We are a university research group. We search damaged buildings with machines so that people needn't go in first. We need a tracked rescue robot with a lattice arm, as the carrier for our own experiments. It must enter through ordinary doors, climb stairs, open doors by their levers, look round and pick up small objects. It works over rubble, among dust and grit, in dry rooms. Sometimes it will slide off a step. If power fails on the stairs, it must stay where it is. Two people carry it from the van, and our students repair it between runs.

We build it ourselves. Our workshop has lathes, mills, saws, printers, welding and an electronics bench. Outside suppliers offer casting, moulding, sheet work, gear cutting, heat treatment, composites, coating and catalogue drives.

| Need | Target or limit |
|---|---|
| Number built | 2 a year |
| Mass, ready to run | 35 kg |
| Width, for the narrowest doors | 700 mm |
| Length over the tracks, at its shortest | 700 mm |
| Stairs | up to 35°, risers of 180 mm |
| Speed on the flat | at least 0.4 m/s |
| Power lost on the stairs | stands still |
| Slide off one step | 180 mm, no damage |
| Reach, from the arm's lifting joint to the fingertips | at least 1,250 mm |
| Payload at full reach | 1 kg |
| Door lever | 1,000 mm above the floor, up to 25 mm thick, 40 N to press |
| Working time, mixed duty | 1 hour |
| Emergency stop | on the robot, within reach at every arm position |
| Surroundings | dust, grit and rubble; dry |
| Bought parts and outside work | 30,000 euros a robot |

**Design reasoning**

## What stairs and doors ask for

At 35° with 180 mm risers, the step edges lie 180 / sin 35° = 314 mm apart. To rest on two edges at all times, the robot needs at least 628 mm of ground contact, yet it may be only 700 mm long. So its length has to change.

My sum of the pieces comes to about 40 kg, over the limit, so I size the drives for 40.2 kg (394 N). On the stairs each track pulls 394 × sin 35° / 2 = 113 N.

## Layout

| Choice | Option | Verdict |
|---|---|---|
| Stair length | Fixed 800 mm wheelbase | 1,000 mm long; too long |
| | Four flippers | A second pair adds about 6 kg and two drives |
| | **Two front flippers, 400 mm between axes** | 800 mm of contact when forward; folded, they lie beside the body |
| Tracks | 80 mm belts beside a hull | 356 mm of bare belly to hang up on rubble |
| | **240 mm belts round the body** | Only a 36 mm slot stays bare |
| Flipper hold | Spur gearing and brake | Needs a brake on each |
| | **Self-locking 30:1 worm** | Holds without power, but wastes power |
| Elbow motor | Across the joint | 123 mm long in an 88 mm arm |
| | **Along the arm, with a bevel pair** | Fits inside the lattice |
| Covers and cases | Moulded | Tools for two robots a year would eat the budget |
| | **Printed in nylon powder** | No tools |

Batteries, track motors and all motor drivers but the elbow's sit inside the belt loops. Posts rise through the slot to carry the turret.

## Tracks and flippers on one axis

The T20 belts have 65 teeth and run on 25-tooth wheels. A hollow 40 mm shaft drives both the main belt and the flipper's belt. The flipper's own 20 mm shaft passes through it.

Landing on a flipper could break the worm, so its wheel sits on a tolerance ring that slips at 100 Nm. With the flipper level, that caps the tip force at 100 / 0.4 = 250 N. Six 4 mm dowels on a 42 mm circle then carry 100 / 0.021 / 6 = 794 N each, or 104 MPa on the 1.9 mm plate.

## The arm

The upper arm is a box 88 mm square, of flat plates screwed edge to edge. The forearm is 50 mm square tube with 2 mm walls. If one side plate took the shoulder's full 100 Nm, its edge strip would carry 100 / 0.077 = 1,300 N. That is 56 MPa at a screw hole.

A wheel at the forearm's tip lets the arm push on the floor. At 0.55 m from the shoulder, 100 Nm gives 180 N, nearly half the robot's weight.

## Torque, axis by axis

Stretched level with 1 kg, the shoulder carries 9.81 × (4.0 × 0.30 + 1.7 × 0.85 + 1.0 × 1.27 + 1.0 × 1.38) = 52 Nm. The centres of mass are estimates.

| Axis | Needed, Nm | Rated / peak, Nm | What limits it |
|---|---|---|---|
| Track | 113 N × 0.080 m = 9 | 14 / 25 | Drive belt: 604 N at peak, of 700 |
| Flipper | 39, one alone lifting the front, arm folded | 50 / 75 | Clutch, 100 Nm |
| Turret | 19, arm stretched rearwards across a 20° slope; on 35° stairs that would be 19 × sin 35° / sin 20° = 32, over the peak, so there the controller must keep the arm drawn in, by the tilt sensor in the robot's computer; its limits, also at 20°, where 19 of 20 rests on estimates, are to be set once the arm is weighed | 20 / 30 | Belt: 554 N at peak, of 560 |
| Shoulder | 52 | 60 / 100 | Gearhead: 45 × 50/22 = 102 Nm |
| Elbow | 21 | 24 / 60 | Reducer: 31 rated, 70 peak |
| Wrist pitch | about 4.2 | 5 / 15 | Servo |
| Wrist yaw | about 2.7, load held sideways | 2.1 / 10 | Servo; short moves only |
| Wrist roll | 0.5, load 50 mm off axis | 2.1 / 10 | Servo |
| Gripper | 10 N of friction for 1 kg | 2.1 / 10 | 17 N at each pad, rated |

At 100 Nm the shoulder's teeth push with 100 / 0.0375 / cos 20° = 2,840 N. The gearhead therefore has taper-roller bearings, good for 3,200 N. A crossed-roller ring carries the turret, and the elbow reducer's own one carries the forearm.

## Pieces and how they are made

With two robots a year, many pieces are flat outlines with drilled holes.

| Pieces | Material | Process | What it asks of the shape |
|---|---|---|---|
| Chassis, turret and arm plates | 6061-T6 | Laser, drilled in jigs | Flat; threads in the edges |
| Flipper plates, lids, yokes, brackets | 5052-H32 | Laser, some folded | 2.5 mm inside radius |
| Worm housings, shoulder cheeks | 6061-T6 | Milled | Related bores from one zero |
| Bearing housings, drum | 6061-T6 | Turned | Round, then drilled |
| Main shafts, flipper hubs | 7075-T6 | Turned, keyed | Standard keys |
| Wheels, slide rails | Acetal | Milled; sawn | Ramps at the rails' ends, so that belt teeth run on |
| Shoulder gear, pinion | 42CrMo4 | Hobbed, hardened, ground | Bores ground last |
| Strip, hatches, gear cases, palm | PA12 | Nylon powder printing | Walls mostly 2 to 3 mm |
| Finger arms | Wear steel | Laser | Gear teeth in the outline |
| Belt lugs | Sponge rubber foam | Laser, bonded | Strips that fan open round the wheels |

Motors, gearheads, reducers, belts, bearings, encoders, drivers and batteries are bought. Catalogue bus servos drive the wrist and gripper, because four purpose-built joints would strain the budget.

## Leads through turning joints

A slip ring in the turret's bore lets the arm turn without end. At the elbow, the leads pass a tube of 15 mm bore that turns with the forearm, so they never touch the fast input shaft. At the wrist they hang in loops. Printed cases close the shoulder and elbow gears against grit, and the worms run in closed metal housings.

## Building and reaching things again

1. Build each side on its inner plate, with worm drive, walls and track motor.
2. Join the sides over the posts and the centre strip, then fit the turret base while both bays are open.
3. Fit shafts, wheels and bay lids. Plug the leads from below, then close the floors.
4. Slide the belts on from the sides, and add side plates, batteries and flippers.
5. Add turntable, arm and hand.

With a battery and its sleeve drawn out through the hatch, a hand reaches the plugs. Changing a driver or a board in a bay means taking off that side's flipper, side plate and belt.

## Check against the brief

- **Number, 2 a year:** met; no piece needs a mould or die of its own.
- **Mass, 35 kg:** missed. The sum is chassis 21.8, driven wheels 2.3, flippers 5.9, turret 3.5, upper arm 4.0, forearm 1.7 and hand 1.0, about 40 kg; to be weighed. Can your two people carry that? If not, it has to lose 5.2 kg and whatever the parts still to be added weigh. All the chassis plates together weigh less than that, so lighter motors and belts must be looked for too. Carrying handles aren't in the model yet and must be added.
- **Width, 700 mm:** met, 614 mm over the flippers' end screws.
- **Length, 700 mm:** met, 601 mm over the lugs, and 603 mm with the rear axles right back. The arm laid level overhangs the rear by about 270 mm.
- **Stairs:** torque (9 Nm of 14 rated) and contact length (800 mm for 628) suffice; grip and balance to be tested. Balance must be worked out first: unless the weight acts over 314 mm ahead of the rear axles, the rear drops whenever an edge leaves it.
- **Speed, 0.4 m/s:** met; one wheel turn a second moves 25 × 20 mm, so 0.5 m/s.
- **Power lost:** track, turret, shoulder and elbow brakes close and the worms hold, but the wrist goes limp and the gripper can let go. So nobody may be under the arm, or on the stairs below the robot, while it is switched on. Standing on the stairs is to be tested.
- **Slide off a step:** to be tested, once the shock on the shoulder's gears is worked out; they have no slipping ring.
- **Reach, 1,250 mm:** met, 1,395 mm.
- **Payload, 1 kg:** met at full reach on level ground, with the hand in line. The yaw axis then stands upright and feels none of the weight; across a 20° slope it takes 2.7 × sin 20° = 0.9 Nm, of 2.1 rated. Held sideways with that axis level, the load puts the yaw servo over its rating, so the controller must warn the driver to bring the hand back in line. The pads close only to 12 mm, so thinner things are held by the fingers' lips.
- **Door lever:** met. The shoulder is 368 mm up, the pads open past 25 mm, and 40 N × 0.268 m = 10.7 Nm is within the wrist's peak, for a short press. Pulling the door open is to be tested.
- **One hour:** to be tested; two packs hold 2 × 22.2 × 6 = 266 Wh.
- **Emergency stop:** missed. With the arm turned sideways, the turntable passes 7 mm over the button and could pinch a hand. The main switch on the radio housing then cuts the drives. The button must move out of the turntable's sweep, and a second must stand where the arm can't cover both. The base plate has no free spot out there and must grow; the buttons' places have to be worked out over the arm's whole range.
- **Surroundings:** to be tested. The bays have solid floors and lids but windowed walls, and the arm is open. The windows need covers to keep grit off the bare power boards.
- **Cost:** not costed; bought parts and outside work have to be priced before release. Flat plates, printed covers and catalogue servos serve it.
- **Looking round:** four cameras, on the base's two ends, forearm and hand, and an endless turret serve it; blind spots to be tested.
- **Your experiments:** missed. The model has no mounting place or spare drive socket for them; both must be added. What will they weigh and draw?

The model below still has the one stop button in its old place, and none of the savings in mass. I won't release the robot without the two stop buttons, the turret's tilt limits, the handles, the window covers and a mounting place and socket for your experiments, nor before balance, shock and cost are worked out, nor until you accept the mass or the robot is down to 35 kg.

design.py (build123d, millimetres) builds the pieces and their assembly, and ends with product, the parts list, where each made piece names the folder of its shop programs. Its other words: bodies: what moves as one, the first standing still; joins: how the copies of a body hold; joints: a tree, each at 0 in the pose drawn; couples: gears, screws, belts and cables; cables: drawn only; order: each copy with the way it comes from, and how far; show: about six seconds of the product at work; yearly: how many are made in a year; spec: the ratings, loads, sizes and flows of such a product; drives: what moves each axis; tools: tool points with their payload; tolerances: datums, sizes and fits that matter, by piece. Part 1 of 5:

FILE: design.py
"""Tracked rescue robot with two flippers and a folding lattice arm. +y is forward, +x the robot's right."""

from collections import defaultdict
from functools import cache
from math import acos, atan2, cos, degrees, hypot, pi, radians, sin, sqrt, tan

from build123d import *


# ---------------------------------------------------------------- pose
FLIPPER_LIFT = (10, 0)  # right, left
TURRET_YAW = 6
SHOULDER_RISE = 36  # above the rear horizon
ELBOW_OPEN = 68
WRIST_PITCH, WRIST_YAW, WRIST_ROLL, FINGER_OPEN = -32, 0, 90, 4

# ---------------------------------------------------------------- stock and standard sizes
SHEET, SKIN, YOKE_T, WEB, SIDE_T, PLATE, CHORD, SLAB = 1.52, 1.9, 2.28, 3.04, 3.42, 4.76, 6.35, 7.94  # aluminium gauges
PITCH = {2.5: 0.45, 3: 0.5, 4: 0.7, 5: 0.8, 6: 1.0}  # ISO 261
CLEAR = {2.5: 2.9, 3: 3.4, 4: 4.5, 5: 5.5, 6: 6.6}  # ISO 273
BEARING = {"6001": (12, 28, 8), "6803": (17, 26, 5), "6804": (20, 32, 7), "6904": (20, 37, 9), "7904": (20, 37, 9), "6905": (25, 42, 9), "6806": (30, 42, 7), "6808": (40, 52, 7),  # ISO 15
           "CRBT305": (30, 41, 5)}  # thin crossed-roller ring
LEAD_IN, SLIP, BEND_R = 0.5, 0.015, 2.5  # chamfer; play a side of a slip fit; inside radius of folds
EDGE_BREAK = 0.3  # on the cut edges of the long plates and the forearm; it isn't drawn
PRESS, BEARING_PRESS, ACETAL_PRESS = 0.03, 0.02, 0.08  # under size: key seats, bearing seats in metal and in acetal
REAMED, K5 = 0.02, 0.01  # a dowel's hole is this much under size where it is pressed, and over where it slips; a journal is over size
SEAT = {size: (outside - BEARING_PRESS, width) for size, (_, outside, width) in BEARING.items()}
# DIN 6885 keys: width, height, length, depth in the shaft, depth in the hub
WORM_KEY, SWING_KEY, WHEEL_KEY, GEAR_KEY = (6, 6, 36, 3.5, 2.8), (6, 6, 25, 3.5, 2.8), (6, 4, 20, 2.5, 1.8), (8, 7, 14, 4, 3.3)
SHAFT_KEY = {6: (2, 2, 8, 1.2, 1), 8: (3, 3, 12, 1.8, 1.4), 12: (4, 4, 18, 2.5, 1.8), 16: (5, 5, 20, 3, 2.3)}  # as the motors come, by shaft


def circle_of(count, diameter, start=0.0, centre=(0, 0)):
    turns = [radians(start + 360 * k / count) for k in range(count)]
    return [(centre[0] + diameter / 2 * cos(t), centre[1] + diameter / 2 * sin(t)) for t in turns]


def grid(us, vs):
    return [(u, v) for u in us for v in vs]


def moved(spots, du, dv=0.0):
    return [(u + du, v + dv) for u, v in spots]


# ---------------------------------------------------------------- chassis: x outward, y forward, z up from the axles
AXLE_Z, WHEELBASE, WIDTH = 100, 400, 600
FRONT, REAR = WHEELBASE / 2, -WHEELBASE / 2

# T20 belts (ISO 17396) on 25-tooth wheels
T20, WHEEL_TEETH, BELT_TEETH = 20, 25, 65
PITCH_R, WHEEL_R, WHEEL_W = T20 * WHEEL_TEETH / (2 * pi), 78.15, 22
TOOTH_BASE, TOOTH_TIP, TOOTH_H = 10.15, 6.5, 5
GAP_R, GAP_SINK, GAP_FLANK = 4.4, 2.2, 20
WHEEL_RIM_R, DRIVE_HUB_R, IDLER_HUB_R, SPOKES, SPOKE_W = 68, 29, 19, 5, 5.5
WHEEL_X, WHEEL_HUB_D, IDLER_LIP = (67, 208), 49, 24
DRIVE_BORE = WHEEL_HUB_D - ACETAL_PRESS
IDLER_SEAT = (BEARING["6001"][1] - ACETAL_PRESS, BEARING["6001"][2])

BELT_X, BELT_W, BELT_R = 18, 240, 81
LUG_PITCH, LUG_STRIP, LUG_STEP = 100, 20, 20.6
LUG_LOW, LUG_FLAT = 7, 55
MAIN_LUG_START, FLIPPER_LUG_START = (75, 25), (45, 45)  # right, left: along the belt from the top of the front wheel

INNER_X, INNER_R = 10, 72
BAY_X = INNER_X + PLATE
INNER_WINDOWS = [(-106, -24, -28, 28), (28, 86, -58, -4), (28, 86, 4, 58), (114, 158, -56, 10), (114, 158, 18, 58), (176, 226, -60, -40), (-238, -214, -16, 16),
                 *[(-228, -156, side * 24, side * 58) for side in (-1, 1)], (-152, -124, -42, 42)]
NOTCH_HALF, NOTCH_Z = 19, 37  # room for the turret motor and its brake
SIDE_OUT, SIDE_R, SIDE_REAR = 240, 66, -172
SIDE_X = SIDE_OUT - SIDE_T
GUIDE_T, GUIDE_R, GUIDE_IN, GUIDE_REAR = 3, 77.5, 56, -165
GUIDE_EAR = (REAR, 33)
TOOTH_ROWS = (WHEEL_W, 25)  # the outer row runs 0.6 from the guide, which keeps the belt's edge 1.4 off the flipper's screw heads
GUIDE_SCREWS = [*grid((-160, 40, 120, 195), (-61, 61)), GUIDE_EAR]
AXLE_D, AXLE_TAKE_UP, COLLAR_D, COLLAR_T = 12, 8, 20, 8
AXLE_SPACER_D = 16
TENSIONER_Y, TENSIONER, JACK_L, WASHER_T = -175, (12, 30, 10), 25, 2.5
TENSIONER_SCREWS = [(0, -9), (0, 9)]
# The end blocks tie the inner plates together; screws in the rear one draw the axles' inner ends back
END_Y, END_H, END_SCREW_Z = FRONT + 50, 40, (-12, 12)
END_SCREWS = grid((-END_Y, END_Y), END_SCREW_Z)
DRAW_X, DRAW_R, DRAW_TAIL, DRAW_HOLE = INNER_X - SLAB / 2, 10, 30, 7.5

# Equipment bay
WALL_Y, WALL_H = (-114, 16), 63.5
BAY_Y, WALL_HALF = sum(WALL_Y) / 2, (WALL_Y[1] - WALL_Y[0]) / 2
WALL_SCREW_Z = (-42, 0, 42)
WALL_BAR, WALL_BRACE, WALL_POST, WALL_BOSS = 6.5, 6, 12, (12, 14)  # rim, diagonals, post for the motor plate; width and depth round each thread
WALL_APEX = 224  # where the diagonals meet
RAIL_X = [x + WHEEL_W / 2 for x in WHEEL_X]
RAIL_L, RAIL_T, RAIL_RAMP = 180, 8, 45
DECK_X = (17.5, WHEEL_X[1] + WHEEL_W)
DECK_Z = WALL_H + SHEET
POST_Y, POST_W, POST_FOOT = (-140, 100), 16, 37
POST_HOLE_Z, POST_RELIEF_Z, POST_RELIEF_D = (-55, -15, 15, 55), (-42, -28, 0, 28, 42), 10
TURRET_POST_Y, TURRET_POST_W, POST_HEAD, POST_HEAD_X, POST_HEAD_R = -8, 20, (72, 10), 28, 7
POST_SCREWS = [*grid((POST_Y[0], TURRET_POST_Y), POST_HOLE_Z[::3]), *grid(POST_Y[1:], POST_HOLE_Z[::2])]
BATTERY, BATTERY_X, BATTERY_Z = (150, 50, 56), 84, -42
# Pack and sleeve slide out on a rail through the hatch, which leaves room for a hand under every socket and fuse
SLEEVE_L, SLEEVE_WALL, SLEEVE_FLARE, SLEEVE_HOOK, SLEEVE_PLAY = 130, 2, 3, 4, 0.3
PACK_RAIL, PACK_RAIL_STOP, PACK_RAIL_SCREWS = (116, 44, 2.5), 3, grid((100, 180), (-11, 11))
PACK_ROOM, BATTERY_LINER, BATTERY_PAD = 2.2, (30, 100, 3), (44, 76, 8)  # foam at the sides and on top takes the pack's tolerance and swelling; that on the hatch is squeezed to 6
DRIVER, DRIVER_SCREWS = (59, 54, 22), [(0, -22), (0, 22)]
DRIVER_X, DECK_ROW = (48, 122, 190), 31
PORT = (13, 9, 5)
DRIVER_PORTS = {"supply": (-20, 16), "inner bus": (-20, 0), "outer bus": (20, 0), "motor": (-6, -14), "encoder": (10, -14)}
COMPUTER_PORTS = {"supply": (-34, -16), "bus": (30, -16), **{f"data {k + 1}": (16 * k - 24, 12) for k in range(4)}}
BOARD, BOARD_T, BOARD_X, STANDOFF_L, STANDOFF_D = (122, 58), 1.6, 167, 8, 4.2
BOARD_SCREWS = grid((-57, 57), (-25, 25))
BATTERY_SOCKET, DRIVE_SOCKETS = (-55, 11), grid([-25.5], (-13.5, -4.5, 4.5, 13.5))  # the board's -x end, with all its fuses, lies at the hatch
MAIN_FUSE, MAIN_FUSE_PEG = (-39.5, 23.5), 2.4
CHARGE_SOCKET, LOCK_SOCKET, SWITCH_SOCKET, SERVICE_SOCKET, STOP_SOCKET = grid((-48, -31, -22, -13, -1), [-23.5])
COMPUTER, COMPUTER_X, COMPUTER_SCREWS = (86, 54, 22), 61, grid([0], (-20, 20))
LID_DRIVER_SCREWS = [spot for x in DRIVER_X for spot in moved(DRIVER_SCREWS, x, DECK_ROW)]
LID_COMPUTER_SCREWS, LID_BOARD_SCREWS = moved(COMPUTER_SCREWS, COMPUTER_X, -DECK_ROW), moved(BOARD_SCREWS, BOARD_X, -DECK_ROW)

HATCH_Y, HATCH, HATCH_OPENING = -60, (136, 110, 3), (-103, -1, -50, 50)
HATCH_SCREWS = grid((HATCH_Y - 62, HATCH_Y + 62), (-50, 50))
SWITCH_AT, SWITCH_COLLAR_D, SWITCH_COLLAR_H, BEZEL_D, BEZEL_T = (52, 12), 66, 11.5, 56, 2.5
SWITCH_D, SWITCH_HOLE, SWITCH_L, LOCK_L = 16, 16.3, 20, 30  # barrels of the main switch and of the service locks
SWITCH_X = SIDE_OUT + SWITCH_COLLAR_H + BEZEL_T
STRIP_W, STRIP_T, STRIP_FEET = 34, 3, (-76, -24, 76, 160)
STRIP_SCREWS = grid((REAR - 50, FRONT + 50), (-38, 38))

# Front shafts
SWING_D, HOLLOW_D, HOLLOW_BORE, HOLLOW_HEAD = 20, 40, 30, 45
HOLLOW_X, HOLLOW_END, HOLLOW_DEEP = 64, 292, 26
WAIST_D, WAIST_LAND, WAIST_RAMP = 34, 3, 8  # under the long spacer, which the lands centre
# A slotted nut M40 x 1 clamps hubs, pulley, spacers and 6808 inner rings against the shaft's head. It lies inside the flipper's wheel, whose hub is pressed in further
NUT_D, NUT_T, NUT_PITCH, NUT_THREAD_L, NUT_SLOTS, HUB_SETBACK = 48, 5, 1, 7.5, (4, 5, 2), 5.5  # slots: how many, width, depth
HOUSING_D, HOUSING_T, HOUSING_LIP = 72, 10, 49
HOUSING_SCREWS = circle_of(6, 62, 30)
SWING_HOUSING_D, SWING_HOUSING_T, SWING_LIP = 68, 11, 33
SWING_SCREWS = circle_of(4, 48)
ENCODER_SCREWS, ENCODER_EAR, ENCODER_POCKET, AIR_GAP = circle_of(4, 50, 135)[:2], 3.5, 4.5, 0.5
MAGNET_HEADS = {"Flipper": (25, PLATE + ENCODER_POCKET - AIR_GAP), "Shoulder": (29, ENCODER_POCKET - AIR_GAP)}  # across, high
CLAMP_GAP = 0.5  # a shaft ends this far inside the stack that its end screw clamps

# Gearheads of 42 and 52 mm, 5GT drive belts and worm set
GEARHEAD_D, GEARHEAD_PILOT, MOTOR_SHAFT, GEARHEAD_SCREWS = 42, 26, 12, circle_of(4, 35, 45)
TRACK_HEAD_D, TRACK_PILOT, TRACK_HEAD_SCREWS, TRACK_MOTOR_D = 52, 32, circle_of(4, 45, 45), 60
# A 5GT belt bears 28 N a mm of its width: the tracks' 700 N against 604 N at their peak torque, the turret's 560 N against 554 N
GT_PITCH, GT_DROP, GT_GROOVE_R, GT_GROOVE_SINK, GT_BACK = 5, 0.57, 1.65, 0.4, 1.6
TRACK_TEETH, TRACK_CENTRES, TRACK_MOTOR_Z, PULLEY_W, TRACK_BELT_W = (26, 52), 113.1, -20, 29, 25
PULLEY_RECESS = (49, 70, 12)  # in both faces of the large pulley: inside, outside, depth
TRACK_MOTOR = (FRONT - sqrt(TRACK_CENTRES**2 - TRACK_MOTOR_Z**2), TRACK_MOTOR_Z)
PULLEY_X = WHEEL_X[1] - PULLEY_W
TRACK_PLATE_X, TRACK_PLATE_SCREW_Z = PULLEY_X - 10, (-34, -12, 30)
MOTOR_SHIM = (14, 84, 0.61)  # a thinner or thicker gauge sets the drive belt's tension
WORM_X, WORM_Z, WORM_D, WORM_RATIO = 42, 42.5, 25, 30
WORM_HALF, WORM_PASSAGE, WORM_WHEEL_D, WORM_WHEEL_W = 27, 31, 66, 18
# The worm's case is closed and packed with grease; one piece holds both axes
CASE_R, CASE_DEEP, WORM_CAP_R, WORM_CAP_T, WORM_PLATE_T = 38, 40, 21.5, 3, 12
CASE_H, WORM_SPIGOT = WORM_X + WORM_CAP_R - BAY_X, CASE_R - WORM_HALF - BEARING["7904"][2]
WORM_SHIM = (30, 36.8, 0.5)  # under the cap's spigot; a thinner or thicker one sets the 7904 pair to between 0 and 0.05 mm of end play
CAP_SPIGOT = WORM_SPIGOT - WORM_SHIM[2]
WORM_CAP_SCREWS, WORM_FOOT_SCREWS, WORM_DOWEL = grid((-17.5, 17.5), (-17.5, 17.5)), grid((-21, 21), (36, 57)), (0, 57)
WORM_SCREWS, WORM_MOTOR_Y, WORM_SUNK = moved(WORM_FOOT_SCREWS, FRONT), -CASE_R - WORM_PLATE_T, (7.5, 4.2)
# The worm wheel runs between the 6904 and a sealed 6806 in the case's outer wall, which floats between a lip and the slip hub's shoulder
CASE_LIP, SLIP_HUB_D, SLIP_SHOULDER_D, BEARING_FLOAT = 38, BEARING["6806"][0] - 2 * SLIP, 33, 0.5
TOLERANCE_RING = (38, 40, 15)  # slips at about 100 Nm, when the robot lands on a flipper
RIM_CIRCLIP, RIM_GROOVE_W, RIM_LAND = (36.9, 42.9, 0.64), 0.8, 2.8  # a light spiral retaining ring for 38 mm, its groove, and the hub's land beyond the rim
DOWEL, SMALL_DOWEL = (5, 12), (4, 10)  # ISO 2338

# ---------------------------------------------------------------- flipper: origin on the front axis
FLIPPER_R, FLIPPER_GAP, FLIPPER_BELT_W, FLIPPER_BELT_R = 87.5, 34, 32, 86
FLIPPER_OUT = WIDTH / 2 - SKIN
FLIPPER_IN = FLIPPER_OUT - FLIPPER_GAP
FLIPPER_MID = FLIPPER_IN + FLIPPER_GAP / 2
FLIPPER_RAIL_Y, FLIPPER_RAIL_Z = [-90 - 50 * k for k in range(5)], 68
FLIPPER_RAIL_L, FLIPPER_RAIL_T = 226, 10
FLIPPER_SCREWS = grid(FLIPPER_RAIL_Y, (-FLIPPER_RAIL_Z, FLIPPER_RAIL_Z))
CARRIER_SCREWS = circle_of(4, 130)
TIP_SCREWS, TIP_TAKE_UP = moved(CARRIER_SCREWS, -WHEELBASE), 2  # each way, in slots under the heads
# A jack screw in a bridge between the rails pushes the tip wheel's fork back by its tie
TIE_REACH, TIE_W, BRIDGE_Y, BRIDGE = 98, 10, -282, (10, 12)
FORK_GAP, BRIDGE_HALF = FLIPPER_GAP - 2 * PLATE, FLIPPER_RAIL_Z - FLIPPER_RAIL_T / 2
HUB_CIRCLE, HUB_D, HUB_FLANGE, HUB_PROUD, SHIM_T = 42, 30, (52, 5.5), 3, 1
HUB_SCREWS = circle_of(6, HUB_CIRCLE, 30)
HUB_DOWELS, HUB_DOWEL = circle_of(6, HUB_CIRCLE), (4, 8)  # ISO 2338, pressed into hub and plate: they carry the flipper's torque
HUB_X = HOLLOW_END - HOLLOW_DEEP + BEARING["6804"][2] + SHIM_T
SWING_END = FLIPPER_OUT + HUB_PROUD
WORM_KEY_X, SWING_KEY_X = WORM_X + 2.5, SWING_END - CLAMP_GAP - SWING_KEY[2] / 2
HOLLOW_KEY_X = (RAIL_X[0], PULLEY_X + PULLEY_W / 2, RAIL_X[1], FLIPPER_MID - HUB_SETBACK)

# ---------------------------------------------------------------- turret base: the product's x, y and z
BASE_Z, BASE_W, BASE_Y = 205.5, 120, (-172, 150)
BASE_TOP = BASE_Z + PLATE
TURRET_Y, DRUM_D, DRUM_BORE = 35, 100, 74
RING_Z, RING = 234, (35, 95, 15)  # crossed-roller ring RU66
RING_OUTER_SCREWS, RING_INNER_SCREWS = circle_of(8, 83, 22.5), circle_of(8, 45, 22.5)
RING_TOP, RING_SUNK = RING_Z + RING[2], 4.4
TURRET_TEETH, TURRET_CENTRES, TURRET_BELT_W = (24, 68), 82.4, 20
PULLEY_WINDOWS = (31, 47.5, 6, 6, 5.5)  # of the large pulley: inner and outer radius, spokes, their width, corners
TURRET_MOTOR_Y = TURRET_Y - TURRET_CENTRES
PEDESTAL_D, PEDESTAL_BORE, PEDESTAL_ROOF, TURRET_PILOT = 56, 40, 4, 16
TURRET_MOTOR_HOLE, PEDESTAL_TRAVEL = 36, 4  # sliding the pedestal on its foot's slots tensions the belt
PEDESTAL_SCREWS, TURRET_MOTOR_SCREWS = circle_of(4, 47, 45), circle_of(4, 26, 45)
FOOT_SCREWS, FOOT_EAR = [*grid((-35, 35), [9]), *grid((-18, 18), [-30])], 18
STATOR_D, STATOR_Z, ROTOR_D, ROTOR_TOP, ROTOR_HOLE = 28, (183, 266), 19.2, 285, 22  # slip ring
STATOR_SCREWS, STATOR_EAR = grid((-22, 22), [0]), 3
TURRET_HEAD_AT, HEAD_SCREWS = (0, TURRET_Y + 24), [(-7, 0), (7, 0)]
TURRET_HEAD, TURRET_MAGNET, RADIO_MODULE = (20, 10, 19), (36, 52, 4), (36, 30, 20)
STOP_AT, STOP_SCREWS = (44, -72), [(-11, -11), (11, 11)]
RADIO_AT, RADIO, RADIO_SCREWS = (-29, -138), (58, 64, 50), [(0, -24), (0, 24)]
FRONT_BRACKET, REAR_BRACKET = (0, 146, 116), (31, -168, 56)  # x, y of the upright, width
BRACKET_L, BRACKET_H, BRACKET_RELIEF, BRACKET_SCREWS = 54, 44, 5, [(-14, -32), (14, -32)]
CAMERA, CAMERA_SCREWS, CAMERA_Z = (28, 28, 16), grid((-10, 10), (0,)), 26
FRONT_CAMERA_X, REAR_CAMERA_X, TETHER_X, TETHER_D = 0, 9, -14, 12
BASE_WINDOWS = [(side * 22, side * 50, 98, 138) for side in (-1, 1)]  # under the front bracket
BASE_CABLE_HOLES = [((-20, TURRET_Y + 22), 8), ((0, 128), 12), ((0, -96), 24)]
STRIP_HOLES = [(TURRET_Y, 22), (TURRET_Y + 27, 8), (BASE_CABLE_HOLES[1][0][1], 8), (BASE_CABLE_HOLES[2][0][1], 20)]  # for the leads; each is wider than the strip's rib
GROMMET_WALL = 1.5
BASE_POST_SCREWS = grid([0], POST_Y) + grid((-POST_HEAD_X, POST_HEAD_X), [TURRET_POST_Y])
BASE_BRACKET_SCREWS = moved(BRACKET_SCREWS, *FRONT_BRACKET[:2]) + moved([(-x, -y) for x, y in BRACKET_SCREWS], *REAR_BRACKET[:2])
BASE_UNDER_SCREWS = moved(STOP_SCREWS, *STOP_AT) + moved(HEAD_SCREWS, *TURRET_HEAD_AT)

# ---------------------------------------------------------------- turntable: origin on the turret axis, on the floor
TABLE_Z, TABLE_X, TABLE_HALF, TABLE_R = 274, (-144, 92), 33, 52
TABLE_TOP = TABLE_Z + SLAB
SHOULDER_Y, SHOULDER_Z = -40, 368
SHOULDER_UP = SHOULDER_Z - TABLE_TOP
MODULE, PINION_TEETH, GEAR_TEETH, BACKLASH, GEAR_W = 1.5, 22, 50, 0.1, 13
PINION_BORE, PINION_HUB = 16, (26, 9)
GEAR_CENTRES = MODULE * (PINION_TEETH + GEAR_TEETH) / 2
# Printed cases close both gear pairs against fingers and grit
CASE_WALL, CASE_GAP, EAR_T, GEAR_CASE_BACK, GEAR_CASE_SCREW_Z = 2, 1.5, 3, 1.2, (-46, -62)
SHOULDER_MOTOR_D, SHOULDER_MOTOR_L, SHOULDER_PILOT, SHOULDER_MOTOR_SCREWS = 60, 178, 32, circle_of(4, 46, 45)
SHOULDER_D, SHOULDER_HEAD, SHOULDER_LIP = 25, 32, 38
CHEEK_T, CHEEK_R, RIGHT_CHEEK_X, LEFT_CHEEK_X = 12, 26, 78, -142
CHEEK_HALF, CHEEK_SCREW_Y = 30, (-24, 0, 24)
REST_X, REST_SCREW_Y = -96, (-26, 26)
TABLE_CHEEK_SCREWS = moved(grid((RIGHT_CHEEK_X, LEFT_CHEEK_X), CHEEK_SCREW_Y), CHEEK_T / 2, SHOULDER_Y)
TABLE_REST_SCREWS = moved(grid([REST_X], REST_SCREW_Y), CHORD / 2, SHOULDER_Y)

# ---------------------------------------------------------------- upper arm: origin on the shoulder axis, y along it, z its underside
UPPER_L, UPPER_END, UPPER_X, UPPER_HALF = 520, 565, (20, 108), 44
UPPER_IN = (UPPER_X[0] + WEB, UPPER_X[1] - WEB)
UPPER_MID, UPPER_ROOM = sum(UPPER_X) / 2, UPPER_HALF - CHORD
UPPER_NOSE_R, CHORD_Y = 20, 75
UPPER_BAY, UPPER_NODE = 95, 48
BELLY_T, BELLY_SOLID = 1, (1, 2)  # the underside is closed: its lattice is milled from inside down to this skin, but for the bays under the driver
CHORD_SCREW_Y = (90, 170, 285, 380, 480, 550)
CHORD_SCREWS = grid(CHORD_SCREW_Y, (-UPPER_HALF + CHORD / 2, UPPER_HALF - CHORD / 2))
GEAR_CIRCLE = 56
GEAR_SCREWS, GUARD_SCREWS = circle_of(4, GEAR_CIRCLE, -45)[:2], circle_of(8, GEAR_CIRCLE)[2:7]
GEAR_DOWELS = [circle_of(16, GEAR_CIRCLE)[k] for k in (0, 5, 11)]  # they carry the arm's torque
GUARD_R, GUARD_T, GUARD_NOTCH = 65, 6, 66
OUTRIGGER_X, OUTRIGGER_L, OUTRIGGER_SCREWS = -118, 84, circle_of(4, 36, 45)
STAY_D, EYE_REACH = 10, 22
EYE_D, EYE_BORE, EYE_T, EYE_L = 12, 5, 6, 30  # DIN 444
STAY_FROM, STAY_TO = (OUTRIGGER_X + SLAB / 2, 74), (UPPER_X[0] + 9, 195)
STAY_SPAN = hypot(STAY_TO[0] - STAY_FROM[0], STAY_TO[1] - STAY_FROM[1])
COVER_T, COVER_TOP_Y, COVER_BOTTOM_Y = 3, 350, 435
COVER_SCREWS = grid((UPPER_MID - 28, UPPER_MID + 28), (455, 558))
ELBOW_DRIVER_Y = 215
# Strain wave reducer of size 17 (84 across, with a 25 mm input shaft bored 19) and bevel set
WAVE_CIRCLE, WAVE_SHAFT, WAVE_KEY = 76, 25, SHAFT_KEY[8]
WAVE_D, WAVE_L, WAVE_PILOT, WAVE_SCREWS, WAVE_BORE, WAVE_RATIO = 84, 32, 64, circle_of(8, WAVE_CIRCLE, 22.5), 19, 120
WAVE_NOTCH = 21  # half the length of the notch that it takes in each chord, under the elbow cover
ELBOW_SCREWS = [circle_of(6, 34, 30)[k] for k in (0, 2, 3, 5)]
BEVEL_R, BEVEL_RATIO, BEVEL_HUB, CIRCLIP = 30, 4, (5.7, 22), (24.2, 28, 0.53)  # the hub's faces, from the apex; a light spiral retaining ring for 25 mm
BEVEL_APEX = UPPER_MID - UPPER_IN[0]
BEVEL_CASE_SCREWS, BEVEL_HUB_R, BEVEL_TUNNEL = circle_of(4, WAVE_CIRCLE, 45), 17, 13  # half the width of the pinion's room
CABLE_TUBE = (16, 0.5, 88)  # turns with the forearm, and keeps the leads off the wave generator
TUBE_BUSH_D, TUBE_BUSH_T, TUBE_BUSH_SCREWS = 52, 8, circle_of(6, 44)  # steadies the tube's free end, inside the right truss
BULKHEAD_Y, BULKHEAD_SCREW_Z, ELBOW_PILOT, ELBOW_MOTOR_SCREWS = 466, (-20, 20), 16, circle_of(4, 26, 45)
BULKHEAD_DOWEL_Z, ELBOW_SHAFT_L = (-28, 28), 26
DOWEL_SLOT_L = 5  # one dowel sets the bulkhead in a reamed hole, and the other only clocks it in this slot
ELBOW_HEAD_Y, ELBOW_HEAD, ELBOW_MAGNET = UPPER_L - 41, (20, 10, 7), (50.1, 70, 4)
ELBOW_HEAD_SCREWS = [(ELBOW_HEAD_Y, z) for z, _ in HEAD_SCREWS]

# ---------------------------------------------------------------- forearm: origin on the elbow axis, y along it, z its top
FORE_L, FORE_MID, FORE_W, FORE_WALL, FORE_Y = 590, -13, 50, 2, (-35, 560)
FORE_RIGHT, FORE_ROOM = FORE_MID + FORE_W / 2, FORE_W - 2 * FORE_WALL - 0.3
FORE_BAY, FORE_NODE, FORE_WINDOWS = 58, 108, 14
FORE_SLOT = (22, 96, 28)  # middle, length, width
ROOT_L, ROOT_FLOOR, ROOT_END_HOLE, ELBOW_HOLE = 70, 6, 20, 19
ROOT_POCKET, ROOT_POCKET_R, TIP_POCKET, TIP_POCKET_R = (5 - ROOT_L / 2, ROOT_L / 2 + 14, -18.5, 18.5), 7, 33, 5.5
TIP_Y, TIP_FLOOR, TIP_SCREW_Y, TIP_SCREW_Z = 513, 5, (520, 533), (-11, 11)
ROLLER_AT, ROLLER_D, ROLLER_RIM, ROLLER_W = (592, 18), 96, 80, 20
ROLLER_CHEEK = (4.5, 5, 2)  # pad, plate, boss
ROLLER_X = FORE_RIGHT + sum(ROLLER_CHEEK)
SENSOR_Y, SENSOR_H, SENSOR_WALL = (464, 510), 54, 3
SENSOR_SCREW_Y, SENSOR_CAMERA_Z, SENSOR_FOOT_W = (457, 526), 34, 40
CONVERTER, CONVERTER_Y, GAS_SENSOR = (30, 68, 14), 180, (36, 30, 16)

# ---------------------------------------------------------------- wrist and hand
# Bus servos of 33.5 x 58.5 x 40 with a 26 mm horn
SERVO_W, SERVO_NOSE, SERVO_TAIL, SERVO_T, HORN_D, HORN_Z = 33.5, 13.75, 44.75, 40, 26, 22.5
PITCH_SERVO_W = 45
HORN_SCREWS = circle_of(4, 20, 45)
SERVO_FOOT, SERVO_SIDE, SERVO_BACK = grid((-8, 8), (-12, 12)), grid((-8, -32), (-12, 12)), grid((-11, 11), (-8, 8))
YAW_Y, YOKE_HALF, ROLL_WEB = 80, 16, 26.5
PITCH_WEB = YAW_Y - SERVO_TAIL
# The hand turns in a crossed-roller ring on the roll servo's face
ROLL_FACE, ROLL_HUB_L, ROLL_FLANGE, ROLL_SCREWS = ROLL_WEB + SERVO_T, 7.5, (33, 1), grid((-11, 11), (-26, -38))
ROLL_HOUSING_D, ROLL_HOUSING_T, ROLL_LIP, ROLL_TAIL_T = 47, 9.5, 37, 4
ROLL_RING_Z = HORN_Z - SERVO_T / 2 + ROLL_FLANGE[1]
PALM_Y, PALM_T, PALM_SEAT, PALM_ROLL_SEAT, FINGER_PIN = ROLL_WEB + SERVO_T / 2 + HORN_Z + ROLL_HUB_L, 6, 2.5, 3, 6
FINGER_MODULE, FINGER_TEETH, FINGER_PIN_L, FINGER_RANGE = 2, 18, 50, (0, 35)
FINGER_X, FINGER_Y = FINGER_MODULE * FINGER_TEETH / 2, PALM_T + SERVO_TAIL
BLADE_Y, BLADE_SCREW_Y, PAD_T, PAD_Y = (24, 75), (29, 41), 3, (47, 74)
HOOK, HOOK_SCREW_Z = 6, (-15, 15)  # the lip on each finger's end stands this far past its pad
BLADE_X, BLADE_HALF = HOOK + PAD_T - FINGER_X, 25.5
HAND_CAMERA_Z, HAND_COVER = 42, (-37, 13, -21, 21)  # along and across the gripper's servo

# ---------------------------------------------------------------- ways and features
OUT, IN, AHEAD, ASTERN, UP, DOWN = (1, 0, 0), (-1, 0, 0), (0, 1, 0), (0, -1, 0), (0, 0, 1), (0, 0, -1)
HANGING, STANDING = (Align.CENTER, Align.CENTER, Align.MAX), (Align.CENTER, Align.CENTER, Align.MIN)


def facing(way, x=0.0, y=0.0, z=0.0):
    """A place whose z axis points that way."""
    return Plane((x, y, z), x_dir=AHEAD if way[0] else OUT, z_dir=way).location


def on(way, level, spots):
    """Places that point that way on a face at that level; spots give the other two coordinates."""
    axis = [abs(w) for w in way].index(1)
    return [facing(way, *spot[:axis], level, *spot[axis:]) for spot in spots]


def bore(places, d, depth):
    with Locations(*places):
        Cylinder(d / 2, depth, align=HANGING, mode=Mode.SUBTRACT)


def tap(places, size, depth):
    """A blind thread, with the tap drill running on."""
    bore(places, size, depth)
    bore(places, size - PITCH[size], depth + 3 * PITCH[size])


def flare(places, d, width):
    with Locations(*places):
        Cone(d / 2, d / 2 + width, width, align=HANGING, mode=Mode.SUBTRACT)


def sink(places, size, depth):
    """A hole for an ISO 10642 head."""
    bore(places, CLEAR[size], depth)
    flare(places, CLEAR[size], (2.24 * size - CLEAR[size]) / 2)


def seat(place, d, depth):
    bore([place], d, depth)
    flare([place], d, LEAD_IN)


def keyway(d, key):
    """Through a bore along z, on its +x side."""
    reach = d / 2 + key[4]
    with Locations((reach / 2, 0, 0)):
        Box(reach, key[0], WIDTH, mode=Mode.SUBTRACT)


def key_seats(d, key, middles):
    """In a shaft along z, on its +x side."""
    with BuildSketch(Plane.YZ.offset(d / 2 - key[3])) as seats:
        with Locations(*[(0, z) for z in middles]):
            SlotOverall(key[2], key[0] - PRESS, rotation=90)
    extrude(seats.sketch, amount=key[3], mode=Mode.SUBTRACT)


def turned(profile, mode=Mode.ADD):
    """Revolves (radius, z) corners about z; a third number chamfers that corner."""
    with BuildSketch(Plane.XZ) as section:
        Polygon(*chamfered(profile), align=None)
    revolve(section.sketch, Axis.Z, mode=mode)


def chamfered(profile):
    points = []
    for before, (r, z, *size), after in zip([profile[-1], *profile], profile, [*profile[1:], profile[0]]):
        for near in (before, after) if size else ():
            step = size[0] / hypot(near[0] - r, near[1] - z)
            points.append((r + (near[0] - r) * step, z + (near[1] - z) * step))
        points += [] if size else [(r, z)]
    return points


def ring(bore_d, d, z0, z1, edge=0.0):
    broken = (edge,) if edge else ()
    return [(bore_d / 2, z0), (d / 2, z0, *broken), (d / 2, z1, *broken), (bore_d / 2, z1)]


def stadium(y0, y1, r):
    with BuildSketch() as shape:
        with Locations(((y0 + y1) / 2, 0)):
            SlotCenterToCenter(abs(y1 - y0), 2 * r)
    return shape.sketch


def windows(boxes, r):
    with BuildSketch() as shape:
        for u0, u1, v0, v1 in boxes:
            with Locations(((u0 + u1) / 2, (v0 + v1) / 2)):
                RectangleRounded(abs(u1 - u0), abs(v1 - v0), r)
    return shape.sketch


def lattice(node, bay, count, half, chord, bar, r, skip=()):
    """Triangular windows of a Warren truss along u; the first has its apex at the node, on the +v side."""
    slope = atan2(2 * half - chord, bay / 2)
    apex, base = half - chord / 2 - bar / 2 / cos(slope), half - chord
    wide = (apex + base) / tan(slope)
    with BuildSketch() as shape:
        for k in (k for k in range(count) if k not in skip):
            u, way = node + k * bay / 2, (-1) ** k
            Polygon(*[(u - wide, -way * base), (u + wide, -way * base), (u, way * apex)][::way], align=None)
        fillet(shape.vertices(), r)
    return shape.sketch


def spoked(hub_r, rim_r, count, width, r):
    """The windows between a wheel's spokes."""
    with BuildSketch() as shape:
        Circle(rim_r)
        Circle(hub_r, mode=Mode.SUBTRACT)
        with PolarLocations(rim_r / 2 + 5, count):
            Rectangle(rim_r, width, mode=Mode.SUBTRACT)
        fillet(shape.vertices(), r)
    return shape.sketch


def nosed(r, length, half):
    """A round nose about the origin that widens to 2 x half at length."""
    turn = acos(r / hypot(length, half)) + atan2(half, length)
    with BuildSketch() as shape:
        Circle(r)
        Polygon((r * cos(turn), -r * sin(turn)), (length, -half), (length, half), (r * cos(turn), r * sin(turn)), align=None)
    return shape.sketch


def folded(corners, thick):
    """The section of a sheet whose outer face runs anticlockwise through square corners."""
    ways = [(Vector(*b) - Vector(*a)).normalized() for a, b in zip(corners, corners[1:])]
    inward = [Vector(-w.Y, w.X) * thick for w in ways]
    shifts = [inward[0], *[a + b for a, b in zip(inward, inward[1:])], inward[-1]]
    inner = [Vector(*corner) + shift for corner, shift in zip(corners, shifts)]
    with BuildSketch() as shape:
        with BuildLine():
            FilletPolyline(*corners, radius=BEND_R + thick)
            FilletPolyline(*inner, radius=BEND_R)
            Line(corners[0], inner[0])
            Line(corners[-1], inner[-1])
        make_face()
    return shape.sketch


def gear(module, count, backlash, teeth=None, start=0.0):
    """Involute teeth of 20 degrees on their root circle; the first points along start."""
    r, pressure = module * count / 2, radians(20)
    base, root, tip = r * cos(pressure), r - 1.25 * module, r + module

    def flank(radius, side):
        roll = acos(min(base / radius, 1))
        turn = (pi * module / 2 - backlash) / (2 * r) + tan(pressure) - pressure - tan(roll) + roll
        return radius * cos(turn), side * radius * sin(turn)

    low = max(base, root)
    with BuildSketch() as tooth:
        with BuildLine():
            for side in (-1, 1):
                ThreePointArc(flank(low, side), flank((low + tip) / 2, side), flank(tip, side))
            ThreePointArc(flank(tip, -1), (tip, 0), flank(tip, 1))
            Polyline(flank(low, -1), (0, 0), flank(low, 1))
        make_face()
    with BuildSketch() as wheel:
        Circle(root)
        add([Rot(0, 0, start + 360 * k / count) * tooth.sketch for k in teeth or range(count)])
    return wheel.sketch


def gt_radius(teeth):
    return GT_PITCH * teeth / (2 * pi) - GT_DROP


def gt_pulley(teeth):
    r = gt_radius(teeth)
    with BuildSketch() as shape:
        Circle(r)
        with PolarLocations(r - GT_GROOVE_SINK + 2, teeth):
            SlotCenterToCenter(4, 2 * GT_GROOVE_R, mode=Mode.SUBTRACT)
    return shape.sketch


def round_track(distance, r):
    """The place on a track belt at that distance along it, at radius r: u runs on, v points outward."""
    wrap = pi * PITCH_R
    distance %= BELT_TEETH * T20
    half, distance = divmod(distance, wrap + WHEELBASE)
    turn = degrees(min(distance, wrap) / PITCH_R)
    return Rot(0, 0, 180 * half) * Pos(FRONT, 0) * Rot(0, 0, -turn) * Pos(max(distance - wrap, 0), r)


def lug_places(start, r):
    return [round_track(start + k * LUG_PITCH + j * LUG_STEP, r) for k in range(BELT_TEETH * T20 // LUG_PITCH) for j in (-1, 0, 1)]


# ================================================================ chassis
@cache
def make_inner_plate():
    with BuildPart() as part:
        with BuildSketch():
            add(stadium(REAR, FRONT, INNER_R))
            add(windows(INNER_WINDOWS, 8), mode=Mode.SUBTRACT)
            add(windows([(TURRET_MOTOR_Y - NOTCH_HALF, TURRET_MOTOR_Y + NOTCH_HALF, side * NOTCH_Z, side * 90) for side in (-1, 1)], 4), mode=Mode.SUBTRACT)
            add(stadium(REAR - 2, REAR + AXLE_TAKE_UP, AXLE_D / 2 + 0.15), mode=Mode.SUBTRACT)
        extrude(amount=PLATE)
        bore(on(UP, PLATE, [(FRONT, 0)]), SWING_LIP, PLATE)
        bore(on(UP, PLATE, grid(WALL_Y, WALL_SCREW_Z) + WORM_SCREWS + moved(SWING_SCREWS, FRONT)), CLEAR[4], PLATE)
        bore(on(UP, PLATE, POST_SCREWS + END_SCREWS), CLEAR[5], PLATE)
        bore(on(UP, PLATE, STRIP_SCREWS), 3.9, PLATE)
        bore(on(UP, PLATE, moved(ENCODER_SCREWS, FRONT)), 3, PLATE)
        bore(on(UP, PLATE, moved([WORM_DOWEL], FRONT)), DOWEL[0] + REAMED, PLATE)
    return part.part


@cache
def make_side_plate():
    with BuildPart() as part:
        with BuildSketch():
            add(stadium(SIDE_REAR, FRONT, SIDE_R))
            add(windows([HATCH_OPENING], 6), mode=Mode.SUBTRACT)
            add(stadium(REAR - 2, REAR + AXLE_TAKE_UP, AXLE_D / 2 + 0.15), mode=Mode.SUBTRACT)
        extrude(amount=SIDE_T)
        bore(on(UP, SIDE_T, [(FRONT, 0)]), HOUSING_LIP, SIDE_T)
        bore(on(UP, SIDE_T, [SWITCH_AT]), SWITCH_HOLE, SIDE_T)
        bore(on(UP, SIDE_T, moved(HOUSING_SCREWS, FRONT)), CLEAR[4], SIDE_T)
        sink(on(UP, SIDE_T, grid(WALL_Y, WALL_SCREW_Z)), 4, SIDE_T)
        bore(on(UP, SIDE_T, moved(TENSIONER_SCREWS, TENSIONER_Y)), 4, SIDE_T)
        bore(on(UP, SIDE_T, HATCH_SCREWS + GUIDE_SCREWS), 3, SIDE_T)
    return part.part


@cache
def make_belt_guide():
    with BuildPart() as part:
        with BuildSketch():
            add(stadium(REAR, FRONT, GUIDE_R))
            add(stadium(GUIDE_REAR, FRONT, GUIDE_IN), mode=Mode.SUBTRACT)
            with Locations(GUIDE_EAR):
                add(stadium(-20, 0, 7))
        extrude(amount=GUIDE_T)
        sink(on(DOWN, 0, GUIDE_SCREWS), 3, GUIDE_T)
    return part.part


def wall_windows():
    """Two diagonals lead the side plate's load to the inner plate's corners."""
    (wide, deep), top = WALL_BOSS, WALL_H - WALL_BAR
    root = (BAY_X, top - WALL_BRACE)
    with BuildSketch() as shape:
        Polygon((BAY_X + WALL_BAR, -top), (SIDE_X - WALL_BAR, -top), (SIDE_X - WALL_BAR, top), (BAY_X + WALL_BAR, top), align=None)
        with Locations(*grid((BAY_X, SIDE_X), [0])):
            Rectangle(2 * deep, wide, mode=Mode.SUBTRACT)
        with Locations(*grid((BAY_X, SIDE_X), (-WALL_H, WALL_H))):
            Rectangle(2 * deep, 2 * (WALL_H - WALL_SCREW_Z[-1]) + wide, mode=Mode.SUBTRACT)
        with Locations((TRACK_PLATE_X + SLAB / 2, 0)):
            Rectangle(WALL_POST, 2 * WALL_H, mode=Mode.SUBTRACT)
        for side in (-1, 1):
            SlotCenterPoint(((root[0] + WALL_APEX) / 2, side * root[1] / 2), (WALL_APEX, 0), WALL_BRACE, mode=Mode.SUBTRACT)
            for x, reach in zip(RAIL_X, (WALL_H - root[1] * (WALL_APEX - RAIL_X[0]) / (WALL_APEX - BAY_X), deep)):
                with Locations((x, side * WALL_H)):
                    Rectangle(wide, 2 * reach, mode=Mode.SUBTRACT)
        fillet(shape.vertices(), 1)
    return shape.sketch


@cache
def make_cross_wall():
    with BuildPart() as part:
        with BuildSketch():
            add(windows([(BAY_X, DECK_X[1], -WALL_H, WALL_H), (BAY_X, SIDE_X, 1 - GUIDE_IN, GUIDE_IN - 1)], 1))
            add(wall_windows(), mode=Mode.SUBTRACT)
        extrude(amount=SLAB)
        bore(on(UP, SLAB, grid([TRACK_PLATE_X + SLAB / 2], TRACK_PLATE_SCREW_Z)), CLEAR[4], SLAB)
        ends, edges = grid(WALL_SCREW_Z, [SLAB / 2]), grid(RAIL_X, [SLAB / 2])
        tap(on(IN, BAY_X, ends) + on(OUT, SIDE_X, ends) + on(AHEAD, WALL_H, edges) + on(ASTERN, -WALL_H, edges), 4, 9.5)
    return part.part


def deck(clear_spots, standoff_spots=()):
    with BuildPart() as part:
        extrude(windows([(*DECK_X, -WALL_HALF - 8, WALL_HALF + 8)], 3), amount=SHEET)
        bore(on(UP, SHEET, grid(RAIL_X, (-WALL_HALF, WALL_HALF))), CLEAR[4], SHEET)
        bore(on(UP, SHEET, clear_spots), CLEAR[3], SHEET)
        if standoff_spots:
            bore(on(UP, SHEET, standoff_spots), STANDOFF_D, SHEET)
    return part.part


@cache
def make_bay_floor():
    return deck(PACK_RAIL_SCREWS)


@cache
def make_bay_lid():
    return deck(LID_DRIVER_SCREWS + LID_COMPUTER_SCREWS, LID_BOARD_SCREWS)


def ramped_bar(length, height, width):
    """A bar along y whose top is shorter than its foot, so that teeth run onto it."""
    ramp = height * tan(radians(RAIL_RAMP)) / 2
    with BuildSketch(Plane.YZ) as side:
        Polygon((-length / 2 - ramp, -height / 2), (length / 2 + ramp, -height / 2), (length / 2 - ramp, height / 2), (ramp - length / 2, height / 2), align=None)
    extrude(side.sketch, amount=width / 2, both=True)


@cache
def make_slide_rail():
    with BuildPart() as part:
        ramped_bar(RAIL_L, RAIL_T, WHEEL_W)
        sink(on(UP, RAIL_T / 2, grid([0], (-WALL_HALF, WALL_HALF))), 4, RAIL_T)
    return part.part


POST_TOP = BASE_Z - AXLE_Z

@cache
def make_post():
    with BuildPart() as part:
        with Locations((0, 0, POST_TOP)):
            Box(2 * INNER_X, POST_W, BASE_Z - POST_FOOT, align=HANGING)
        bore(on(OUT, INNER_X, grid([0], POST_HOLE_Z)), 5, 2 * INNER_X)
        bore(on(OUT, INNER_X, grid([0], POST_RELIEF_Z)), POST_RELIEF_D, 2 * INNER_X)
        tap([facing(UP, z=POST_TOP)], 5, 9)
    return part.part


@cache
def make_turret_post():
    """Stands along y; its wide head takes the arm's moment when the turret points sideways."""
    middle = TURRET_POST_W / 2
    with BuildPart() as part:
        with BuildSketch() as outline:
            with Locations((0, POST_TOP)):
                Rectangle(2 * INNER_X, BASE_Z - POST_FOOT, align=(Align.CENTER, Align.MAX))
                Rectangle(*POST_HEAD, align=(Align.CENTER, Align.MAX))
            fillet(outline.vertices().group_by(Axis.Y)[1].sort_by(Axis.X)[1:3], POST_HEAD_R)
            add(windows([(-25, 25, POST_TOP - 2, POST_TOP + 20)], POST_HEAD_R), mode=Mode.SUBTRACT)  # room for the tips of the slewing ring's screws
        extrude(amount=TURRET_POST_W)
        bore(on(OUT, INNER_X, grid(POST_HOLE_Z[::3], [middle])), 5, 2 * INNER_X)
        bore(on(OUT, INNER_X, grid(POST_RELIEF_Z, [middle])), POST_RELIEF_D, 2 * INNER_X)
        bore(on(AHEAD, POST_TOP, grid((-POST_HEAD_X, POST_HEAD_X), [middle])), 5, POST_HEAD[1])
    return part.part


@cache
def make_end_block():
    with BuildPart() as part:
        Box(2 * INNER_X, POST_W, END_H)
        bore(on(OUT, INNER_X, grid([0], END_SCREW_Z)), 5, 2 * INNER_X)
        bore(on(AHEAD, POST_W / 2, grid((-DRAW_X, DRAW_X), [0])), CLEAR[4], POST_W)
    return part.part


@cache
def make_draw_eye():
    with BuildPart() as part:
        extrude(Rot(0, 0, 180) * nosed(DRAW_R, DRAW_TAIL, DRAW_R / 2), amount=SLAB)
        sink([facing(UP, z=SLAB)], 6, SLAB)
        tap([facing(IN, -DRAW_TAIL, 0, SLAB / 2)], 4, 15.5)
    return part.part


@cache
def make_centre_strip():
    inside = BELT_R - STRIP_T
    with BuildPart() as part:
        with BuildSketch():
            add(stadium(REAR, FRONT, BELT_R))
            add(stadium(REAR, FRONT, inside), mode=Mode.SUBTRACT)
        extrude(amount=STRIP_W / 2, both=True)
        with BuildSketch():
            add(stadium(REAR, FRONT, inside + 1))
            add(stadium(REAR, FRONT, inside - 3), mode=Mode.SUBTRACT)
        extrude(amount=3, both=True)
        with BuildSketch():
            for y, z in STRIP_SCREWS:
                axle = FRONT if y > 0 else REAR
                with Locations(Pos(axle, 0) * Rot(0, 0, degrees(atan2(z, y - axle)))):
                    with Locations((hypot(y - axle, z) + 6, 0)):
                        SlotCenterToCenter(12, 10)
        extrude(amount=INNER_X, both=True)
        # Feet on the inner plates, and ways through the top run for the posts, the turret motor and the leads
        with Locations(*grid(STRIP_FEET, (-inside, inside))):
            Box(4, 2 * (inside - INNER_R - 0.2), 2 * BAY_X)
        with BuildSketch():
            add(stadium(REAR, FRONT, BELT_R))
        extrude(amount=STRIP_W, both=True, mode=Mode.INTERSECT)
        for y, length, width in (*[(y, POST_W, 2 * INNER_X) for y in POST_Y], (TURRET_POST_Y, TURRET_POST_W, 2 * INNER_X), (TURRET_MOTOR_Y, TURRET_MOTOR_HOLE, STRIP_W)):
            with Locations((y, inside, 0)):
                Box(length + 0.6, 16, width + 0.6, mode=Mode.SUBTRACT)
        for y, d in STRIP_HOLES:
            bore(on(AHEAD, BELT_R, [(y, 0)]), d, 8)
        bore(on(UP, INNER_X, STRIP_SCREWS), 2.8, 2 * INNER_X)
        bore(on(IN, REAR - BELT_R, grid([0], (-DRAW_X, DRAW_X))), DRAW_HOLE, 8)  # for the key to the draw screws
    return part.part


@cache
def make_hatch():
    y0, y1, z0, z1 = HATCH_OPENING
    with BuildPart() as part:
        with BuildSketch():
            with Locations((HATCH_Y, 0)):
                RectangleRounded(HATCH[0], HATCH[1], 2)
        extrude(amount=HATCH[2])
        with BuildSketch():
            add(windows([(y0 + 0.4, y1 - 0.4, z0 + 0.4, z1 - 0.4)], 6))
            add(windows([(y0 + 3, y1 - 3, z0 + 3, z1 - 3)], 3), mode=Mode.SUBTRACT)
        extrude(amount=-SIDE_T)
        with BuildSketch(Plane.XY.offset(HATCH[2])):  # finger grip
            add(windows([(-84, -52, 2, 22)], 3))
            add(windows([(-81, -55, 5, 19)], 2), mode=Mode.SUBTRACT)
        extrude(amount=6)
        bore(on(UP, HATCH[2], HATCH_SCREWS), CLEAR[3], HATCH[2])
    return part.part


def foam_pad(size):
    with BuildPart() as part:
        with BuildSketch():
            RectangleRounded(*size[:2], 3)
        extrude(amount=size[2])
    return part.part


@cache
def make_battery_pad():
    return foam_pad(BATTERY_PAD)


@cache
def make_battery_liner():
    return foam_pad(BATTERY_LINER)


SWITCH_COLLAR, SWITCH_BEZEL = ring(SWITCH_HOLE, SWITCH_COLLAR_D, 0, SWITCH_COLLAR_H, LEAD_IN), ring(SWITCH_HOLE, BEZEL_D, 0, BEZEL_T, LEAD_IN)


@cache
def make_switch_collar():
    with BuildPart() as part:
        turned(SWITCH_COLLAR)
    return part.part


@cache
def make_switch_bezel():
    with BuildPart() as part:
        turned(SWITCH_BEZEL)
    return part.part


SLEEVE_X, PACK_RAIL_TOP = BATTERY_X - SLEEVE_WALL, BATTERY_Z + WALL_H - SLEEVE_WALL


@cache
def make_battery_rail():
    """A plate on four legs, with a pointed nose for the sleeve's hooks and a stop at its inner end."""
    length, width, thick = PACK_RAIL
    with BuildPart() as part:
        with Locations(*PACK_RAIL_SCREWS):
            Cylinder(4.5, PACK_RAIL_TOP, align=STANDING)
        with Locations(*{(x, 0) for x, _ in PACK_RAIL_SCREWS}):
            Box(2.5, 2 * PACK_RAIL_SCREWS[-1][1], PACK_RAIL_TOP, align=STANDING)
        with BuildSketch(Plane.XY.offset(PACK_RAIL_TOP)) as plate:
            with Locations((SLEEVE_X, 0)):
                Rectangle(length, width, align=(Align.MIN, Align.CENTER))
            chamfer(plate.vertices().group_by(Axis.X)[-1], 6)
        extrude(amount=-thick)
        with Locations((SLEEVE_X, 0, PACK_RAIL_TOP - thick)):
            Box(PACK_RAIL_STOP, width, thick + PACK_RAIL_STOP, align=(Align.MAX, Align.CENTER, Align.MIN))
        bore(on(DOWN, 0, PACK_RAIL_SCREWS), 2.3, 12)
    return part.part


@cache
def make_battery_sleeve():
    """The hatch's pad presses the pack into it, and so holds it against the rail's stop."""
    width, height = BATTERY[1] + 2 * PACK_ROOM, BATTERY[2] + PACK_ROOM
    floor, mouth = PACK_RAIL_TOP + SLEEVE_WALL, BATTERY_X + SLEEVE_L
    way, deep = PACK_RAIL[1] + 2 * SLEEVE_PLAY, PACK_RAIL[2] + SLEEVE_PLAY
    with BuildPart() as part:
        for wall, mode in ((SLEEVE_WALL, Mode.ADD), (0, Mode.SUBTRACT)):
            for x, flare_out in ((BATTERY_X - wall, 0), (mouth - 3 * SLEEVE_FLARE, 0), (mouth, SLEEVE_FLARE)):
                with BuildSketch(Plane.YZ.offset(x)):
                    with Locations((0, floor - wall)):
                        Rectangle(width + 2 * (wall + flare_out), height + 2 * wall + flare_out, align=(Align.CENTER, Align.MIN))
            loft(ruled=True, mode=mode)
        with BuildSketch(Plane.YZ.offset(SLEEVE_X)):
            with Locations((0, PACK_RAIL_TOP)):
                Rectangle(way + 2 * SLEEVE_WALL, deep + SLEEVE_WALL, align=(Align.CENTER, Align.MAX))
                Rectangle(way, deep, align=(Align.CENTER, Align.MAX), mode=Mode.SUBTRACT)
                Rectangle(way - 2 * SLEEVE_HOOK, deep + SLEEVE_WALL, align=(Align.CENTER, Align.MAX), mode=Mode.SUBTRACT)
        extrude(amount=PACK_RAIL[0])
        bore(on(IN, SLEEVE_X, [(0, floor + height / 2)]), 38, SLEEVE_WALL)
    return part.part


@cache
def make_power_board():
    with BuildPart() as part:
        with BuildSketch():
            RectangleRounded(*BOARD, 2)
        extrude(amount=BOARD_T)
        bore(on(UP, BOARD_T, BOARD_SCREWS), 3.2, BOARD_T)
        bore(on(UP, BOARD_T, [MAIN_FUSE]), MAIN_FUSE_PEG, BOARD_T)
    return part.part


@cache
def make_tensioner():
    length, height, thick = TENSIONER
    with BuildPart() as part:
        Box(length, height, thick, align=STANDING)
        bore(on(UP, thick, TENSIONER_SCREWS), CLEAR[4], thick)
        bore(on(OUT, length / 2, [(0, thick / 2)]), 5, length)
    return part.part


# ================================================================ wheels, shafts and lugs
WHEEL_WINDOW_R = 7


def wheel_blank(hub_r):
    """The toothed, spoked outline that drive wheels and idlers share; a tooth gap points along +x."""
    centre, lean = WHEEL_R - GAP_SINK, radians(GAP_FLANK)
    touch = (centre - GAP_R * sin(lean), GAP_R * cos(lean))
    mouth = (touch[0] + 8, touch[1] + 8 * tan(lean))
    with BuildSketch() as gap:
        with BuildLine():
            Polyline(touch, mouth, (mouth[0], -mouth[1]), (touch[0], -touch[1]))
            ThreePointArc((touch[0], -touch[1]), (centre - GAP_R, 0), touch)
        make_face()
    with BuildSketch() as outline:
        Circle(WHEEL_R)
        add([Rot(0, 0, 360 * k / WHEEL_TEETH) * gap.sketch for k in range(WHEEL_TEETH)], mode=Mode.SUBTRACT)
        add(spoked(hub_r, WHEEL_RIM_R, SPOKES, SPOKE_W, WHEEL_WINDOW_R), mode=Mode.SUBTRACT)
    return outline.sketch


@cache
def make_drive_wheel():
    with BuildPart() as part:
        extrude(wheel_blank(DRIVE_HUB_R), amount=WHEEL_W)
        seat(facing(UP, z=WHEEL_W), DRIVE_BORE, WHEEL_W)
    return part.part


WHEEL_HUB = [(HOLLOW_D / 2, 0, LEAD_IN), (WHEEL_HUB_D / 2, 0, LEAD_IN), (WHEEL_HUB_D / 2, WHEEL_W, LEAD_IN), (HOLLOW_D / 2, WHEEL_W)]


@cache
def make_wheel_hub():
    """Takes the key; its knurled outside is pressed into the acetal wheel."""
    with BuildPart() as part:
        turned(WHEEL_HUB)
        keyway(HOLLOW_D, WHEEL_KEY)
    return part.part


@cache
def make_idler_wheel():
    outside, width = IDLER_SEAT
    with BuildPart() as part:
        extrude(wheel_blank(IDLER_HUB_R), amount=WHEEL_W)
        bore([facing(UP, z=WHEEL_W)], IDLER_LIP, WHEEL_W)
        seat(facing(UP, z=WHEEL_W), outside, width)
        seat(facing(DOWN), outside, width)
    return part.part


HOLLOW_L, HOLLOW_SEAT = HOLLOW_END - HOLLOW_X, SEAT["6804"][0] / 2
HOLLOW_SHAFT = [(HOLLOW_SEAT, 0, LEAD_IN), (HOLLOW_HEAD / 2, 0), (HOLLOW_HEAD / 2, WHEEL_X[0] - HOLLOW_X), (HOLLOW_D / 2 - SLIP, WHEEL_X[0] - HOLLOW_X),
                (HOLLOW_D / 2 - SLIP, HOLLOW_L, LEAD_IN), (HOLLOW_SEAT, HOLLOW_L, LEAD_IN), (HOLLOW_SEAT, HOLLOW_L - HOLLOW_DEEP - CLAMP_GAP),
                (HOLLOW_BORE / 2, HOLLOW_L - HOLLOW_DEEP - CLAMP_GAP), (HOLLOW_BORE / 2, BEARING["6804"][2]), (HOLLOW_SEAT, BEARING["6804"][2])]
WAIST_Z = (WHEEL_X[0] + WHEEL_W + WAIST_LAND - HOLLOW_X, PULLEY_X - WAIST_LAND - HOLLOW_X)
WAIST = [(HOLLOW_D / 2, WAIST_Z[0]), (WAIST_D / 2, WAIST_Z[0] + WAIST_RAMP), (WAIST_D / 2, WAIST_Z[1] - WAIST_RAMP), (HOLLOW_D / 2, WAIST_Z[1])]


@cache
def make_hollow_shaft():
    with BuildPart() as part:
        turned(HOLLOW_SHAFT)
        turned(WAIST, Mode.SUBTRACT)
        key_seats(HOLLOW_D, WHEEL_KEY, [x - HOLLOW_X for x in HOLLOW_KEY_X])
    return part.part


SHAFT_NUT = ring(HOLLOW_D, NUT_D, 0, NUT_T, LEAD_IN)


def nut_slot():
    with BuildSketch() as shape:
        with Locations(((HOLLOW_D + NUT_D) / 4, 0)):
            SlotCenterToCenter(NUT_D - HOLLOW_D, NUT_SLOTS[1])
    return shape.sketch


@cache
def make_shaft_nut():
    count, _, deep = NUT_SLOTS
    with BuildPart() as part:
        turned(SHAFT_NUT)
        with BuildSketch(Plane.XY.offset(NUT_T)):
            with PolarLocations(0, count):
                add(nut_slot())
        extrude(amount=-deep, mode=Mode.SUBTRACT)
    return part.part


def tube(d, wall, length):
    with BuildPart() as part:
        turned(ring(d - 2 * wall, d, 0, length))
    return part.part


# Spacers from drawn tube: outside, wall, length
WHEEL_SPACER = (43, 1.4, PULLEY_X - WHEEL_X[0] - WHEEL_W)
FLIPPER_BEARING_X, FLIPPER_WHEEL_X = FLIPPER_IN - SKIN - BEARING["6808"][2], FLIPPER_MID - WHEEL_W / 2
BEARING_GAPS = ((WHEEL_X[1] + WHEEL_W, SIDE_OUT), (SIDE_OUT + BEARING["6808"][2], FLIPPER_BEARING_X), (FLIPPER_IN - SKIN, FLIPPER_WHEEL_X - HUB_SETBACK))
